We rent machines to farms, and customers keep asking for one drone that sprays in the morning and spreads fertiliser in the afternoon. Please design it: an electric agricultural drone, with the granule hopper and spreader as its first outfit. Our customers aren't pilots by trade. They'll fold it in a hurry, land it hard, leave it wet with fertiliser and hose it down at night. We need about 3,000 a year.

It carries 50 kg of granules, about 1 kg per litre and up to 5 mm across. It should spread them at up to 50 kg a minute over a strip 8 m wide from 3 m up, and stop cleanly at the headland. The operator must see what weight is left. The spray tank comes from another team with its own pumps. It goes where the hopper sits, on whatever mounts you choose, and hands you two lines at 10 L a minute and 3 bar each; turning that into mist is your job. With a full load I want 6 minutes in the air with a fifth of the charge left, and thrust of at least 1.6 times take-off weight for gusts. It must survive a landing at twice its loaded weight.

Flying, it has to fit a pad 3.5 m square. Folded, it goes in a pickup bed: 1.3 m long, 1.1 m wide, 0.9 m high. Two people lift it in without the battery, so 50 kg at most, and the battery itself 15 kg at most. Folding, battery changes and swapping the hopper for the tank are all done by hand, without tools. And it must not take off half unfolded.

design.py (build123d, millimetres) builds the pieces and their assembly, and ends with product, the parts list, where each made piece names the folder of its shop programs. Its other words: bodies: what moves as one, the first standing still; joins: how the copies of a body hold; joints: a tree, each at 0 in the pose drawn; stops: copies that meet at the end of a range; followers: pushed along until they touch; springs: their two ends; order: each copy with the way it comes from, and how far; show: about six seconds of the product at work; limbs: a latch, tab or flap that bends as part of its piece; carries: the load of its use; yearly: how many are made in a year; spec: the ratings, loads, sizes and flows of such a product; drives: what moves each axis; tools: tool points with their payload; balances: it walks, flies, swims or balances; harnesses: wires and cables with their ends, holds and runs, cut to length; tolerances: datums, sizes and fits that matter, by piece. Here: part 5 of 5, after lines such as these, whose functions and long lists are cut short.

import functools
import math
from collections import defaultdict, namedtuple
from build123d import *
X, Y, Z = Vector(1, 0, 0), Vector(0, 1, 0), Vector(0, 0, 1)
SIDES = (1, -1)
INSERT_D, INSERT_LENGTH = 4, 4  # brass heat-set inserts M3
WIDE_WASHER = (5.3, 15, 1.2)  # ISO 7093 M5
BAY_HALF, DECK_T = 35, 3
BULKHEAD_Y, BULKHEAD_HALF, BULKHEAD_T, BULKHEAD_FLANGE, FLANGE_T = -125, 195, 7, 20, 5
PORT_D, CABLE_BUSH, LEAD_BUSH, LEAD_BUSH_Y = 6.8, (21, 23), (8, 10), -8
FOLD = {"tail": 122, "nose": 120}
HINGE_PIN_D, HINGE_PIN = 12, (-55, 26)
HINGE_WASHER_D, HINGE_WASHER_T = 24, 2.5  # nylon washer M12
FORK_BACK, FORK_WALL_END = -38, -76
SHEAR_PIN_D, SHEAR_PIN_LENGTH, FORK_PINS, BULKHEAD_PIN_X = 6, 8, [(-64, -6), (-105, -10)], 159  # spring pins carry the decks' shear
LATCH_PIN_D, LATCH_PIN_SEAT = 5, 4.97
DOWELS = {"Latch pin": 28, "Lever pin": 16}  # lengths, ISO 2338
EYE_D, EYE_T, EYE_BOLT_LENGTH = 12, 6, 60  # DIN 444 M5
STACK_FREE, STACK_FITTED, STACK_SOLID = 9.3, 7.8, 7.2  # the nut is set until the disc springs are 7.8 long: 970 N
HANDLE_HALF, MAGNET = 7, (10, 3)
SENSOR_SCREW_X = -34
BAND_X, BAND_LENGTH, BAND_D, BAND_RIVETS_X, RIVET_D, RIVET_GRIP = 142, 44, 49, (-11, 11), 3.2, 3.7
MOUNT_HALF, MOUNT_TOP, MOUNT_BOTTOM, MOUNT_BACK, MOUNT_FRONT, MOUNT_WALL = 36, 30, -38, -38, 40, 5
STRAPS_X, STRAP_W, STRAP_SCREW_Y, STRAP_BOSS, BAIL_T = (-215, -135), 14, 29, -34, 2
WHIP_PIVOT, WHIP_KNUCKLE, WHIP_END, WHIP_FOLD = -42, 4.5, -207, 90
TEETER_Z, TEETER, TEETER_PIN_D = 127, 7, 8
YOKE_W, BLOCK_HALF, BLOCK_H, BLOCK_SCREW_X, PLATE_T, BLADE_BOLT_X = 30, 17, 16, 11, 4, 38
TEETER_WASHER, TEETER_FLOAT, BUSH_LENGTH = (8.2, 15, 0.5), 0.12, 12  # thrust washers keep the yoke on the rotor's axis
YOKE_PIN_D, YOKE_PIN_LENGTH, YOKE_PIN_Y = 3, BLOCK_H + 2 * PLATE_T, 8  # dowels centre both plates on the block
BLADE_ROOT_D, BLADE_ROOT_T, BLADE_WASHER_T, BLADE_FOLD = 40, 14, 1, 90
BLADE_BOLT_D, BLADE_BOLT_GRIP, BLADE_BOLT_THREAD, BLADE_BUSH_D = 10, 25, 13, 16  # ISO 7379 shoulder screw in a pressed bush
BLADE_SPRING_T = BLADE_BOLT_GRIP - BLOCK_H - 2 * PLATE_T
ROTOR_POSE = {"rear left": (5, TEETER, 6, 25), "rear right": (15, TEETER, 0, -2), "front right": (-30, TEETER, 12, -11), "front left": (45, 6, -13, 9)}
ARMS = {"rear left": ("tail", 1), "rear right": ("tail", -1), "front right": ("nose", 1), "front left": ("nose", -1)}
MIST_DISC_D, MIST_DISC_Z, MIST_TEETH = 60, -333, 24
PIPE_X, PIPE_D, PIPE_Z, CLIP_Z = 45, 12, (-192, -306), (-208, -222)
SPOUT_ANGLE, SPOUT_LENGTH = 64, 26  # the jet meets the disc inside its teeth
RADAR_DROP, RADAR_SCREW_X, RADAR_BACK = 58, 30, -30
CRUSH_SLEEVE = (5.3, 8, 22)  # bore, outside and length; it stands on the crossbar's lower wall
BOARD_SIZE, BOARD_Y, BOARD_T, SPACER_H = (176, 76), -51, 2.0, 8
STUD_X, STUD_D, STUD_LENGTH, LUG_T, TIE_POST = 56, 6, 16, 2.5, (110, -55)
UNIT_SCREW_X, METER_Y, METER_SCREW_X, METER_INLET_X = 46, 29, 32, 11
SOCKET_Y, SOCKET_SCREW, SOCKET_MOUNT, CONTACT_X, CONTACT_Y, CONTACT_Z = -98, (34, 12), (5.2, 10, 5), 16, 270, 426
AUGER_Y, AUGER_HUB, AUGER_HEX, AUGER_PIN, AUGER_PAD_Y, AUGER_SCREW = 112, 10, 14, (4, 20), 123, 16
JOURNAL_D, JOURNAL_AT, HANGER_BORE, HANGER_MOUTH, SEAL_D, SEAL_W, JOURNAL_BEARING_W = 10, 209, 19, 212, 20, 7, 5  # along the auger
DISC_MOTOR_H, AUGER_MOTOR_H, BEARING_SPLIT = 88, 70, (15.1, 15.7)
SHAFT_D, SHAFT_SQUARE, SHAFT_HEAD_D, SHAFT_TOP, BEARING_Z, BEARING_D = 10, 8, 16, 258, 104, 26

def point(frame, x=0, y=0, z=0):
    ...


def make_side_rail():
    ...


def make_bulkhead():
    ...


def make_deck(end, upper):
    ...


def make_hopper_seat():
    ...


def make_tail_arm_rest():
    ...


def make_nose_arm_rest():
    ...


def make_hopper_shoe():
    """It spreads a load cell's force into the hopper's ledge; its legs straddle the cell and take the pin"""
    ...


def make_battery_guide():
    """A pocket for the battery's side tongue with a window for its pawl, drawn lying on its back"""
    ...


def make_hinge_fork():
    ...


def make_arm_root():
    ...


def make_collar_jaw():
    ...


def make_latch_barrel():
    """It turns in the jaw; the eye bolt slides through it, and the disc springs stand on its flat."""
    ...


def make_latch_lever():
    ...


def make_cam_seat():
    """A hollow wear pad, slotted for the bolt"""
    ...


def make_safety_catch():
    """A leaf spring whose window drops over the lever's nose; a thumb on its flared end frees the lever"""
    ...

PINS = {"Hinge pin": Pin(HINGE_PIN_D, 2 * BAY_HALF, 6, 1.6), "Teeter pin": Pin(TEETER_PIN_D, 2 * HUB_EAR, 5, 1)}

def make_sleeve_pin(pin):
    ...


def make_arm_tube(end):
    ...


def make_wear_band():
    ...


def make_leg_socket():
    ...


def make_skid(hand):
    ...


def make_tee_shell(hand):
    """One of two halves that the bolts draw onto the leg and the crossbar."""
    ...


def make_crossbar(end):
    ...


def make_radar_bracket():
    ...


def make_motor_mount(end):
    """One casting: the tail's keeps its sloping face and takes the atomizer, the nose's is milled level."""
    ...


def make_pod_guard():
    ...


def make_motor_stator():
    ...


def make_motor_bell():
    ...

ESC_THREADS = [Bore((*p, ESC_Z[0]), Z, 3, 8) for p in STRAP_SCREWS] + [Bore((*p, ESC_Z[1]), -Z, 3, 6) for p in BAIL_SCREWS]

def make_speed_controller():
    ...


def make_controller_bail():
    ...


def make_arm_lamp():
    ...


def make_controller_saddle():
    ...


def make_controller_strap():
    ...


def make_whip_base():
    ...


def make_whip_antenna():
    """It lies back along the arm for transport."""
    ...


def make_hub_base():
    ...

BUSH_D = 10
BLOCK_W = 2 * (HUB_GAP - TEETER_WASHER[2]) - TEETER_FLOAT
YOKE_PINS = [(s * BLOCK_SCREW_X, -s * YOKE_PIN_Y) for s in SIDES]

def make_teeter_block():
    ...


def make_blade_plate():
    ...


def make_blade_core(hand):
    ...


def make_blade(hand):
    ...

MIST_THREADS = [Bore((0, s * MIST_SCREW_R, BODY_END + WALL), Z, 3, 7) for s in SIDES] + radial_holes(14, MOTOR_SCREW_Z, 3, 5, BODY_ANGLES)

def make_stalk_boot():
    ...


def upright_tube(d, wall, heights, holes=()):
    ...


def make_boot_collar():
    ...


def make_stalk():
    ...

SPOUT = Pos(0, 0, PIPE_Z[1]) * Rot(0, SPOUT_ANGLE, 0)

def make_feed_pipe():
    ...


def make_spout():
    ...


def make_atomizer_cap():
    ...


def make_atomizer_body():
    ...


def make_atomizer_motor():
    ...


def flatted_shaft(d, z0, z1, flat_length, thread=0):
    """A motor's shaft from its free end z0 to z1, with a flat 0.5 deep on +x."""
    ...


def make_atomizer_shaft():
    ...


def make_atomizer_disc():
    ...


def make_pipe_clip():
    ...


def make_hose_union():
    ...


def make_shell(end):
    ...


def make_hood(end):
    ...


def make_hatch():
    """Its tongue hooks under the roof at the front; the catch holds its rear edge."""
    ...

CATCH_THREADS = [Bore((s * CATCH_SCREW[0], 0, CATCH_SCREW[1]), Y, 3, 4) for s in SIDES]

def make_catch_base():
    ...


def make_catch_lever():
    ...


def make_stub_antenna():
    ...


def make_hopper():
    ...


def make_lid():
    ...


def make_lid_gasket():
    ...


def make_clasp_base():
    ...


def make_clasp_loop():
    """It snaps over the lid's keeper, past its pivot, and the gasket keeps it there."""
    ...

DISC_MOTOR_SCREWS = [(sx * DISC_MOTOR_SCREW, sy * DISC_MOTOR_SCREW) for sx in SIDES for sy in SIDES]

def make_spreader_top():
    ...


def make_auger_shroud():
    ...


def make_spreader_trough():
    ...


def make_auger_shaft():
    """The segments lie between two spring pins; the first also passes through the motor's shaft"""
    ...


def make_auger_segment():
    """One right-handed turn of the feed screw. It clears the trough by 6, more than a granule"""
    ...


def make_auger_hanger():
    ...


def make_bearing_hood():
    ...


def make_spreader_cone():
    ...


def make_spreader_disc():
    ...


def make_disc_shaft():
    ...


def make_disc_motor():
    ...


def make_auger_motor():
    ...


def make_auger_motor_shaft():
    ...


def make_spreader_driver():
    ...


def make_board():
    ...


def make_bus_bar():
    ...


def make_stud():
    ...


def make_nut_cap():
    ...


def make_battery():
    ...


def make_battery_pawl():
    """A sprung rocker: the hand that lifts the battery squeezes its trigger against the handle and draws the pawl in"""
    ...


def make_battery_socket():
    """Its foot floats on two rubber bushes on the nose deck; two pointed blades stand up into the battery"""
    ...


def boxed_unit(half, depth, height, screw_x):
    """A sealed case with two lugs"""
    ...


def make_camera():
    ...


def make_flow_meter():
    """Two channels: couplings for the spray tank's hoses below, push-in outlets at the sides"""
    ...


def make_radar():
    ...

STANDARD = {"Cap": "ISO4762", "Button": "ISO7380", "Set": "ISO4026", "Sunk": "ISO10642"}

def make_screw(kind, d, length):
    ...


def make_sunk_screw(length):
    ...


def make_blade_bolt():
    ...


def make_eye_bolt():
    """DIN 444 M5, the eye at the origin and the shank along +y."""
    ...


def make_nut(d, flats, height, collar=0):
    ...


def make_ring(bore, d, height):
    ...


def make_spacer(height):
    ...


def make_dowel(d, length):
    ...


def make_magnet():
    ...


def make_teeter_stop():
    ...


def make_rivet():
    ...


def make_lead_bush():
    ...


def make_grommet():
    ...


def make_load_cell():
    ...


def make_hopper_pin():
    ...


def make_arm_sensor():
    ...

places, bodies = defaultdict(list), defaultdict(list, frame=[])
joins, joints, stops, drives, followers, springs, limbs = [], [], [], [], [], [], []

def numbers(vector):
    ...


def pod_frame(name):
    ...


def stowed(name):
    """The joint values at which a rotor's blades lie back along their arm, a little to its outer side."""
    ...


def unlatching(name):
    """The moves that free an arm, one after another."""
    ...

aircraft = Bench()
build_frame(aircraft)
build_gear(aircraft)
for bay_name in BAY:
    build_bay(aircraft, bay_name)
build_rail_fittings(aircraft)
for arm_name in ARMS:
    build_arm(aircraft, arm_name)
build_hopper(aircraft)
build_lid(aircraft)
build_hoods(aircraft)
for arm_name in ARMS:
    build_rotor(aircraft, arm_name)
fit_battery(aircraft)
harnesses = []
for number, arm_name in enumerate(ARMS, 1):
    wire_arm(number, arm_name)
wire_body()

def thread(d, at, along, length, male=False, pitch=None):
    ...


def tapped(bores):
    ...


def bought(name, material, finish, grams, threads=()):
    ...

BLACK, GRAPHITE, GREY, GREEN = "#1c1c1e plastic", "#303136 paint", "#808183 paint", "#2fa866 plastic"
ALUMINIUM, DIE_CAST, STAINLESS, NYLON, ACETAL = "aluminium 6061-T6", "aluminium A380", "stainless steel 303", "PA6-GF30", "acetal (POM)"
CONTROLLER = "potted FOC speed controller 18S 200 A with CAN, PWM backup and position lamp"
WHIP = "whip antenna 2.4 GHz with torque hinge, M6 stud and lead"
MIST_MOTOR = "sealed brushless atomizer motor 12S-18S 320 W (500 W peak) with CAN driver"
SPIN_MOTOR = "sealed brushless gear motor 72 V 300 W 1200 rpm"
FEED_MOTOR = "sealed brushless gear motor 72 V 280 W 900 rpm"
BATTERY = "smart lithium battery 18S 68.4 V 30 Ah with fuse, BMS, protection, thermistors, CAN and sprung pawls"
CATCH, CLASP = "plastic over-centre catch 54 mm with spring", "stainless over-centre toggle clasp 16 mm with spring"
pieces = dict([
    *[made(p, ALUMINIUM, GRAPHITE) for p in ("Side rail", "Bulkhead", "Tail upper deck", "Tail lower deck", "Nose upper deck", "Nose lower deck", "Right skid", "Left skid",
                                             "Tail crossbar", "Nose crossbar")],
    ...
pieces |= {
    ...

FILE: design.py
    "Speed controller": bought(CONTROLLER, "aluminium", GREY, 400, tapped(ESC_THREADS)),
    "Arm lamp": bought(CONTROLLER, "PC", "white plastic", 20),
    "Atomizer motor": bought(MIST_MOTOR, "aluminium", "aluminium", 210, tapped(MIST_THREADS)),
    "Atomizer shaft": bought(MIST_MOTOR, "stainless steel", "stainless steel", 11, [thread(3, (0, 0, MIST_DISC_Z + 2.5), Z, 8)]),
    "Disc motor": bought(SPIN_MOTOR, "aluminium", "#1c1c1e paint", 480, [thread(4, (*p, 0), Z, 9) for p in DISC_MOTOR_SCREWS]),
    "Disc motor shaft": bought(SPIN_MOTOR, "stainless steel", "stainless steel", 30),
    "Auger motor": bought(FEED_MOTOR, "aluminium", "#1c1c1e paint", 310),
    "Auger motor shaft": bought(FEED_MOTOR, "stainless steel", "stainless steel", 36),
    "Spreader driver": bought("potted two-channel brushless driver 18S 2 x 8 A with CAN and a 13 A input limit", "aluminium", "#1c1c1e paint", 220),
    "Battery": bought(BATTERY, "aluminium", "#6c6d6e paint", 13420), "Battery pawl": bought(BATTERY, NYLON, BLACK, 40),
    "Battery socket": bought("anti-spark blade socket 100 V 300 A with CAN contacts and leads", NYLON, BLACK, 160),
    "Flight controller": bought("sealed flight controller 12-80 V with two damped IMUs, barometer, two isolated CAN ports, PWM and leads", "aluminium", GRAPHITE, 150),
    "Radio unit": bought("sealed dual-antenna RTK receiver and 2.4 GHz radio link 12-80 V with two isolated CAN ports and lead", "aluminium", GRAPHITE, 120),
    "Camera": bought("sealed FPV camera 12-80 V with its own video transmitter", "aluminium", BLACK, 60),
    "Radar": bought("sealed obstacle and height radar 12-80 V 15 W with CAN", "PC", BLACK, 520, [thread(5, (s * RADAR_SCREW_X, 0, 0), -Z, 12) for s in SIDES]),
    "Flow meter": bought("two-channel flow meter 5 V, 12 L/min each, with open-collector outputs and self-closing couplings", "PP", BLACK, 110),
    "Load cell": bought("sealed compression load cell 50 kg with cross eye and amplifier, 5 V, output 0-3 V", "stainless steel", "#1c1c1e paint", 35),
    "Arm sensor": bought("sealed magnetoresistive sensor 5 V, 2 mT, for the magnet of the shut lever", "PBT", BLACK, 5, [thread(3, (SENSOR_SCREW_X, FORK_BACK + 6, 0), Y, 4.5)]),
    "Eye bolt": bought("eye bolt DIN 444 M5x60 A2-70", "stainless steel", "blackened steel", 12, [thread(5, (0, EYE_BOLT_LENGTH, 0), -Y, 16, True)]),
    "Latch spring": bought("stack of 12 stainless disc springs 12x5.2x0.6 in six pairs, free length 9.3, 650 N/mm", "stainless steel", "stainless steel", 5),
    "Shear pin": bought("stainless spring pin ISO 8752 6x8", "stainless steel", "stainless steel", 1.1),
    "Stub antenna": bought("helical RTK antenna with M12 stud", "ASA", "#303136 plastic", 35, [thread(12, (0, 0, 0), -Z, 12, True, 1)]),
    "Whip antenna": bought(WHIP, "ASA", BLACK, 14),
    "Whip base": bought(WHIP, "brass", BLACK, 10, [thread(6, (0, 0, STRAP_BOSS), Z, 15, True)]),
    "Hose union": bought("push-in union for 12 mm tube, with collet clips", "acetal (POM)", BLACK, 12),
    "Catch base": bought(CATCH, NYLON, "#303136 plastic", 5, tapped(CATCH_THREADS)),
    "Catch lever": bought(CATCH, NYLON, "#303136 plastic", 28),
    "Clasp base": bought(CLASP, "stainless steel", "stainless steel", 6),
    "Clasp loop": bought(CLASP, "stainless steel", "stainless steel", 5),
    "Hopper pin": bought("stainless quick-release pin 6x26 with sprung ball and knob", "stainless steel", "stainless steel", 13),
    "Socket mount": bought("rubber bush 10x5 on a steel sleeve for M5", "rubber EPDM", "black rubber", 1),
    "Wide washer M5": bought("wide washer ISO 7093 M5, A2", "stainless steel", "stainless steel", 1.5),
    "Auger pin": bought("stainless spring pin ISO 8752 4x20", "stainless steel", "stainless steel", 1.3),
    "Journal seal": bought("rotary shaft seal DIN 3760 AS 10x20x7 FKM, stainless spring", "rubber FKM", "black rubber", 3),
    **{f"Bearing {ring} ring": bought("sealed stainless ball bearing S6000-2RS 10x26x8", "stainless steel", "stainless steel", g) for ring, g in (("outer", 13), ("inner", 6))},
    **{f"Journal {ring} ring": bought("sealed stainless ball bearing S6800-2RS 10x19x5", "stainless steel", "stainless steel", g) for ring, g in (("outer", 3.5), ("inner", 2))},
    **{p: bought(f"hexagon spacer M3x{h}, male-female", "stainless steel", "stainless steel", h / 5, [thread(3, (0, 0, 0), -Z, 4, True), thread(3, (0, 0, h), -Z, 7)])
       for p, h in (("Spacer", SPACER_H), ("Tie post", 2 * BAY_HALF))},
    "Stud": {"bought": f"STUD M{STUD_D}x{STUD_LENGTH}"}, "Nut cap": bought("insulating push-on cap for an M6 nut", "rubber EPDM", "black rubber", 1),
    "Grommet": bought("split grommet for a 16 mm hole", "rubber EPDM", "black rubber", 2),
    "Teeter bush": bought("PTFE-lined wrapped bush 8x10x12", "bronze", "bronze", 2.4),
    "Teeter washer": bought("PTFE-filled acetal thrust washer 8.2x15x0.5, up to 0.04 thinner", ACETAL, BLACK, 0.1),
    "Yoke pin": {"bought": f"ISO2338 {YOKE_PIN_D}x{YOKE_PIN_LENGTH}", "finish": "stainless steel"},
    "Blade washer": bought("nylon friction washer 10.5x28x1", "PA6", BLACK, 0.6),
    "Blade bush": bought("sintered bronze bush 10x16x14", "bronze", "bronze", 12),
    "Blade spring": bought("disc spring washer DIN 2093 B20, 1.35 high when free, 650 N as fitted", "stainless steel", "stainless steel", 1.5),
    "Blade bolt": bought("shoulder screw ISO 7379 10x25-M8, class 12.9, zinc flake", "steel", "zinc steel", 30, [thread(8, (0, 0, -BLADE_BOLT_GRIP), -Z, BLADE_BOLT_THREAD, True)]),
    "Crush sleeve": bought("round spacer 5.3x8x22", "aluminium", "aluminium", 1.7),
    "Cable bush": bought("ribbed nylon cable bush 21x23x7", "PA6", BLACK, 0.6),
    "Lead bush": bought("ribbed nylon cable bush 8x10x13 with flange", "PA6", BLACK, 0.6),
    "Insert": {"bought": "INSERT M3x4"}, "Rivet": {"bought": f"RIVET {RIVET_D}x{RIVET_GRIP}", "finish": "aluminium"}, "Lever magnet": {"bought": "MAGNET {}x{}".format(*MAGNET)},
    "Teeter stop": {"bought": "FOOT 8x5"}, "Hinge washer": {"bought": f"NYLON M{HINGE_PIN_D}"},
    **{p: {"bought": f"ISO2338 {LATCH_PIN_D}x{length}", "finish": "stainless steel"} for p, length in DOWELS.items()},
    "Antenna nut": {"bought": "ISO4035 M12x1"},
    **{f"Washer M{d}": {"bought": f"ISO7089 M{d}", "finish": "stainless steel"} for d in (4, 5)},
    "Washer M6": bought("wide washer ISO 7093 M6, A2", "stainless steel", "stainless steel", 2.8),
    **{f"Lock nut M{d}": {"bought": f"ISO10511 M{d}", "finish": "stainless steel"} for d in (3, 4, 5, 6, 8)},
    **{p: {"bought": f"{STANDARD[p.split()[0]]} {p.split()[2]}", "finish": "stainless steel"} for p in places if " screw " in p},
}


def copies(piece, shape):
    return [place * shape for place in places[piece]]


if __name__ == "__main__":
    assembly = Compound(children=[
        *copies("Bulkhead", make_bulkhead()),  # Bulkhead
        *copies("Side rail", make_side_rail()),  # Side rail
        *copies("Tail lower deck", make_deck("tail", False)),  # Tail lower deck
        *copies("Nose lower deck", make_deck("nose", False)),  # Nose lower deck
        *copies("Hinge fork", make_hinge_fork()),  # Hinge fork
        *copies("Right skid", make_skid(1)),  # Right skid
        *copies("Right tee shell", make_tee_shell(-1)),  # Right tee shell
        *copies("Tail crossbar", make_crossbar("tail")),  # Tail crossbar
        *copies("Nose crossbar", make_crossbar("nose")),  # Nose crossbar
        *copies("Left tee shell", make_tee_shell(1)),  # Left tee shell
        *copies("Left skid", make_skid(-1)),  # Left skid
        *copies("Leg socket", make_leg_socket()),  # Leg socket
        *copies("Radar bracket", make_radar_bracket()),  # Radar bracket
        *copies("Tail shell", make_shell("tail")),  # Tail shell
        *copies("Connection board", make_board()),  # Connection board
        *copies("Bus bar", make_bus_bar()),  # Bus bar
        *copies("Tail upper deck", make_deck("tail", True)),  # Tail upper deck
        *copies("Nose shell", make_shell("nose")),  # Nose shell
        *copies("Nose upper deck", make_deck("nose", True)),  # Nose upper deck
        *copies("Hopper seat", make_hopper_seat()),  # Hopper seat
        *copies("Tail arm rest", make_tail_arm_rest()),  # Tail arm rest
        *copies("Nose arm rest", make_nose_arm_rest()),  # Nose arm rest
        *copies("Battery guide", make_battery_guide()),  # Battery guide
        *copies("Tail arm tube", make_arm_tube("tail")),  # Tail arm tube
        *copies("Wear band", make_wear_band()),  # Wear band
        *copies("Arm root", make_arm_root()),  # Arm root
        *copies("Tail motor mount", make_motor_mount("tail")),  # Tail motor mount
        *copies("Controller saddle", make_controller_saddle()),  # Controller saddle
        *copies("Controller strap", make_controller_strap()),  # Controller strap
        *copies("Controller bail", make_controller_bail()),  # Controller bail
        *copies("Pod guard", make_pod_guard()),  # Pod guard
        *copies("Stalk boot", make_stalk_boot()),  # Stalk boot
        *copies("Atomizer body", make_atomizer_body()),  # Atomizer body
        *copies("Atomizer cap", make_atomizer_cap()),  # Atomizer cap
        *copies("Pipe clip", make_pipe_clip()),  # Pipe clip
        *copies("Feed pipe", make_feed_pipe()),  # Feed pipe
        *copies("Spout", make_spout()),  # Spout
        *copies("Boot collar", make_boot_collar()),  # Boot collar
        *copies("Atomizer disc", make_atomizer_disc()),  # Atomizer disc
        *copies("Stalk", make_stalk()),  # Stalk
        *copies("Hinge pin", make_sleeve_pin(PINS["Hinge pin"])),  # Hinge pin
        *copies("Collar jaw", make_collar_jaw()),  # Collar jaw
        *copies("Latch lever", make_latch_lever()),  # Latch lever
        *copies("Latch barrel", make_latch_barrel()),  # Latch barrel
        *copies("Cam seat", make_cam_seat()),  # Cam seat
        *copies("Safety catch", make_safety_catch()),  # Safety catch
        *copies("Nose arm tube", make_arm_tube("nose")),  # Nose arm tube
        *copies("Nose motor mount", make_motor_mount("nose")),  # Nose motor mount
        *copies("Spreader top", make_spreader_top()),  # Spreader top
        *copies("Auger shroud", make_auger_shroud()),  # Auger shroud
        *copies("Disc shaft", make_disc_shaft()),  # Disc shaft
        *copies("Hopper", make_hopper()),  # Hopper
        *copies("Hopper shoe", make_hopper_shoe()),  # Hopper shoe
        *copies("Spreader trough", make_spreader_trough()),  # Spreader trough
        *copies("Auger shaft", make_auger_shaft()),  # Auger shaft
        *copies("Auger segment", make_auger_segment()),  # Auger segment
        *copies("Auger hanger", make_auger_hanger()),  # Auger hanger
        *copies("Bearing hood", make_bearing_hood()),  # Bearing hood
        *copies("Spreader cone", make_spreader_cone()),  # Spreader cone
        *copies("Spreader disc", make_spreader_disc()),  # Spreader disc
        *copies("Lid", make_lid()),  # Lid
        *copies("Lid gasket", make_lid_gasket()),  # Lid gasket
        *copies("Tail hood", make_hood("tail")),  # Tail hood
        *copies("Nose hood", make_hood("nose")),  # Nose hood
        *copies("Hatch", make_hatch()),  # Hatch
        *copies("Hub base", make_hub_base()),  # Hub base
        *copies("Teeter block", make_teeter_block()),  # Teeter block
        *copies("Blade plate", make_blade_plate()),  # Blade plate
        *copies("Anticlockwise blade", make_blade(1)),  # Anticlockwise blade
        *copies("Teeter pin", make_sleeve_pin(PINS["Teeter pin"])),  # Teeter pin
        *copies("Clockwise blade", make_blade(-1)),  # Clockwise blade
        *copies("Anticlockwise blade core", make_blade_core(1)),  # Anticlockwise blade core
        *copies("Clockwise blade core", make_blade_core(-1)),  # Clockwise blade core
        *copies("Cable bush", make_ring(*CABLE_BUSH, BULKHEAD_T)),  # Cable bush
        *copies("Arm sensor", make_arm_sensor()),  # Arm sensor
        *copies("Lock nut M4", make_nut(4, 7, 3.2, 1.8)),  # Lock nut M4
        *copies("Radar", make_radar()),  # Radar
        *copies("Crush sleeve", make_ring(*CRUSH_SLEEVE)),  # Crush sleeve
        *copies("Grommet", make_grommet()),  # Grommet
        *copies("Spacer", make_spacer(SPACER_H)),  # Spacer
        *copies("Tie post", make_spacer(2 * BAY_HALF)),  # Tie post
        *copies("Stud", make_stud()),  # Stud
        *copies("Lock nut M6", make_nut(6, 10, 5.2, 1.8)),  # Lock nut M6
        *copies("Nut cap", make_nut_cap()),  # Nut cap
        *copies("Flow meter", make_flow_meter()),  # Flow meter
        *copies("Radio unit", boxed_unit(38, 34, 24, UNIT_SCREW_X)),  # Radio unit
        *copies("Camera", make_camera()),  # Camera
        *copies("Flight controller", boxed_unit(38, 56, 24, UNIT_SCREW_X)),  # Flight controller
        *copies("Battery socket", make_battery_socket()),  # Battery socket
        *copies("Lead bush", make_lead_bush()),  # Lead bush
        *copies("Insert", upright_tube(INSERT_D, 0.5, (0, -INSERT_LENGTH))),  # Insert
        *copies("Lock nut M3", make_nut(3, 5.5, 2.4, 1.6)),  # Lock nut M3
        *copies("Load cell", make_load_cell()),  # Load cell
        *copies("Rivet", make_rivet()),  # Rivet
        *copies("Motor stator", make_motor_stator()),  # Motor stator
        *copies("Motor bell", make_motor_bell()),  # Motor bell
        *copies("Speed controller", make_speed_controller()),  # Speed controller
        *copies("Arm lamp", make_arm_lamp()),  # Arm lamp
        *copies("Washer M4", make_ring(4.3, 9, 0.8)),  # Washer M4
        *copies("Whip base", make_whip_base()),  # Whip base
        *copies("Whip antenna", make_whip_antenna()),  # Whip antenna
        *copies("Atomizer motor", make_atomizer_motor()),  # Atomizer motor
        *copies("Atomizer shaft", make_atomizer_shaft()),  # Atomizer shaft
        *copies("Hose union", make_hose_union()),  # Hose union
        *copies("Hinge washer", make_ring(HINGE_PIN_D + 1, HINGE_WASHER_D, HINGE_WASHER_T)),  # Hinge washer
        *copies("Washer M6", make_ring(6.4, 18, 1.6)),  # Washer M6
        *copies("Latch pin", make_dowel(LATCH_PIN_D, DOWELS["Latch pin"])),  # Latch pin
        *copies("Lever pin", make_dowel(LATCH_PIN_D, DOWELS["Lever pin"])),  # Lever pin
        *copies("Lever magnet", make_magnet()),  # Lever magnet
        *copies("Eye bolt", make_eye_bolt()),  # Eye bolt
        *copies("Latch spring", make_ring(5.2, 12, STACK_FITTED)),  # Latch spring
        *copies("Shear pin", make_ring(0.6 * SHEAR_PIN_D, SHEAR_PIN_D, SHEAR_PIN_LENGTH)),  # Shear pin
        *copies("Disc motor", make_disc_motor()),  # Disc motor
        *copies("Disc motor shaft", flatted_shaft(8, -28, 50, 17)),  # Disc motor shaft
        *copies("Lock nut M5", make_nut(5, 8, 4.7, 1.5)),  # Lock nut M5
        *copies("Bearing outer ring", make_ring(BEARING_SPLIT[1], BEARING_D, 8)),  # Bearing outer ring
        *copies("Bearing inner ring", make_ring(SHAFT_D, BEARING_SPLIT[0], 8)),  # Bearing inner ring
        *copies("Auger motor", make_auger_motor()),  # Auger motor
        *copies("Auger pin", make_ring(0.6 * AUGER_PIN[0], *AUGER_PIN)),  # Auger pin
        *copies("Journal seal", make_ring(JOURNAL_D, SEAL_D, SEAL_W)),  # Journal seal
        *copies("Journal outer ring", make_ring(13.5, HANGER_BORE, JOURNAL_BEARING_W)),  # Journal outer ring
        *copies("Journal inner ring", make_ring(JOURNAL_D, 12.9, JOURNAL_BEARING_W)),  # Journal inner ring
        *copies("Auger motor shaft", make_auger_motor_shaft()),  # Auger motor shaft
        *copies("Spreader driver", make_spreader_driver()),  # Spreader driver
        *copies("Clasp base", make_clasp_base()),  # Clasp base
        *copies("Clasp loop", make_clasp_loop()),  # Clasp loop
        *copies("Hopper pin", make_hopper_pin()),  # Hopper pin
        *copies("Wide washer M5", make_ring(*WIDE_WASHER)),  # Wide washer M5
        *copies("Stub antenna", make_stub_antenna()),  # Stub antenna
        *copies("Antenna nut", make_nut(12, 18, 6)),  # Antenna nut
        *copies("Catch base", make_catch_base()),  # Catch base
        *copies("Catch lever", make_catch_lever()),  # Catch lever
        *copies("Teeter stop", make_teeter_stop()),  # Teeter stop
        *copies("Teeter bush", make_ring(TEETER_PIN_D + 0.02, BUSH_D, BUSH_LENGTH)),  # Teeter bush
        *copies("Teeter washer", make_ring(*TEETER_WASHER)),  # Teeter washer
        *copies("Yoke pin", make_dowel(YOKE_PIN_D, YOKE_PIN_LENGTH)),  # Yoke pin
        *copies("Blade washer", make_ring(10.5, 28, BLADE_WASHER_T)),  # Blade washer
        *copies("Blade bush", make_ring(BLADE_BOLT_D + 0.02, BLADE_BUSH_D, BLADE_ROOT_T)),  # Blade bush
        *copies("Blade spring", make_ring(10.2, 20, BLADE_SPRING_T)),  # Blade spring
        *copies("Blade bolt", make_blade_bolt()),  # Blade bolt
        *copies("Lock nut M8", make_nut(8, 13, 6.8, 2.4)),  # Lock nut M8
        *copies("Washer M5", make_ring(5.3, 10, 1)),  # Washer M5
        *copies("Battery", make_battery()),  # Battery
        *copies("Battery pawl", make_battery_pawl()),  # Battery pawl
        *copies("Socket mount", make_ring(*SOCKET_MOUNT)),  # Socket mount
        *copies("Button screw M3x10", make_screw("Button", 3, 10)),  # Button screw M3x10
        *copies("Button screw M3x6", make_screw("Button", 3, 6)),  # Button screw M3x6
        *copies("Button screw M3x8", make_screw("Button", 3, 8)),  # Button screw M3x8
        *copies("Button screw M4x10", make_screw("Button", 4, 10)),  # Button screw M4x10
        *copies("Button screw M4x16", make_screw("Button", 4, 16)),  # Button screw M4x16
        *copies("Button screw M5x10", make_screw("Button", 5, 10)),  # Button screw M5x10
        *copies("Button screw M5x16", make_screw("Button", 5, 16)),  # Button screw M5x16
        *copies("Button screw M5x6", make_screw("Button", 5, 6)),  # Button screw M5x6
        *copies("Button screw M5x8", make_screw("Button", 5, 8)),  # Button screw M5x8
        *copies("Button screw M6x10", make_screw("Button", 6, 10)),  # Button screw M6x10
        *copies("Cap screw M3x40", make_screw("Cap", 3, 40)),  # Cap screw M3x40
        *copies("Cap screw M4x12", make_screw("Cap", 4, 12)),  # Cap screw M4x12
        *copies("Cap screw M4x45", make_screw("Cap", 4, 45)),  # Cap screw M4x45
        *copies("Cap screw M5x80", make_screw("Cap", 5, 80)),  # Cap screw M5x80
        *copies("Cap screw M6x16", make_screw("Cap", 6, 16)),  # Cap screw M6x16
        *copies("Cap screw M8x25", make_screw("Cap", 8, 25)),  # Cap screw M8x25
        *copies("Cap screw M8x30", make_screw("Cap", 8, 30)),  # Cap screw M8x30
        *copies("Set screw M5x5", make_screw("Set", 5, 5)),  # Set screw M5x5
        *copies("Sunk screw M6x16", make_sunk_screw(16)),  # Sunk screw M6x16
    ])

rotors = lambda turns: {f"{name} rotor": 360 * turns for name in ARMS}
product = {
    "name": "Agricultural spraying and spreading drone",
    "yearly": 3000,
    "pieces": pieces,
    "bodies": dict(bodies),
    "joins": joins,
    "joints": joints,
    "stops": stops,
    "followers": followers,
    "springs": springs,
    "limbs": limbs,
    "drives": drives,
    "balances": True,
    "tools": [{"on": "Hopper-1", "at": [0, -45, 560], "payload_kg": 50}],
    "carries": [{"on": ["Hopper-1"], "newtons": 490}],
    "order": aircraft.steps,
    "harnesses": harnesses,
    "tolerances": {
        "Teeter block": {"features": [*[{"at": [BLOCK_SCREW_X, s * BLOCK_W / 2, 0], "place": 0.03} for s in SIDES],
                                      *[{"at": [*p, 0], "size": "H7", "position": 0.02} for p in YOKE_PINS]]},
        "Blade plate": {"features": [{"at": [*p, PLATE_T / 2], "size": "H7", "position": 0.04} for p in YOKE_PINS]},
    },
    "show": [
        {"move": {f"{name} {joint}": -angle for name, pose in ROTOR_POSE.items() for joint, angle in zip(("teeter", "blade 1", "blade 2"), pose[1:])}, "seconds": 0.5},
        {"move": rotors(1), "seconds": 1},
        {"move": {**rotors(4), "rear left atomizer": 2160, "rear right atomizer": 2160, "auger": 720, "spreader disc": 1080}, "seconds": 2.5, "steady": True},
        {"move": {joint: angle + 360 * 4 * ("rotor" in joint) for name in ARMS for joint, angle in stowed(name).items()}, "seconds": 1},
        {"move": {"rear left whip": WHIP_FOLD, "rear right whip": WHIP_FOLD}, "seconds": 0.2},
        *[{"move": dict(moves), "seconds": 0.2} for moves in zip(*map(unlatching, ARMS))],
        *[{"move": {f"{name} fold": FOLD[end] for name in ARMS if ARMS[name][0] == end}, "seconds": 1} for end in ("nose", "tail")],
    ],
    "spec": {"grams": 56900,
             "volts": 68.4, "watts": 14400,  # hovering with a full load
             "loads": [{"on": "Nose motor mount-1", "newtons": 460, "way": [0, 0, 1], "at": numbers(point(pod_frame("front right"), z=MOUNT_TOP))}],  # full thrust
             "flows": [{"of": "water", "bar": 3, "in": numbers(point(pipe, z=PIPE_Z[0])), "out": numbers(point(pipe * SPOUT, z=3 - SPOUT_LENGTH)), "bore": 6}
                       for pipe in places["Feed pipe"]]},
}
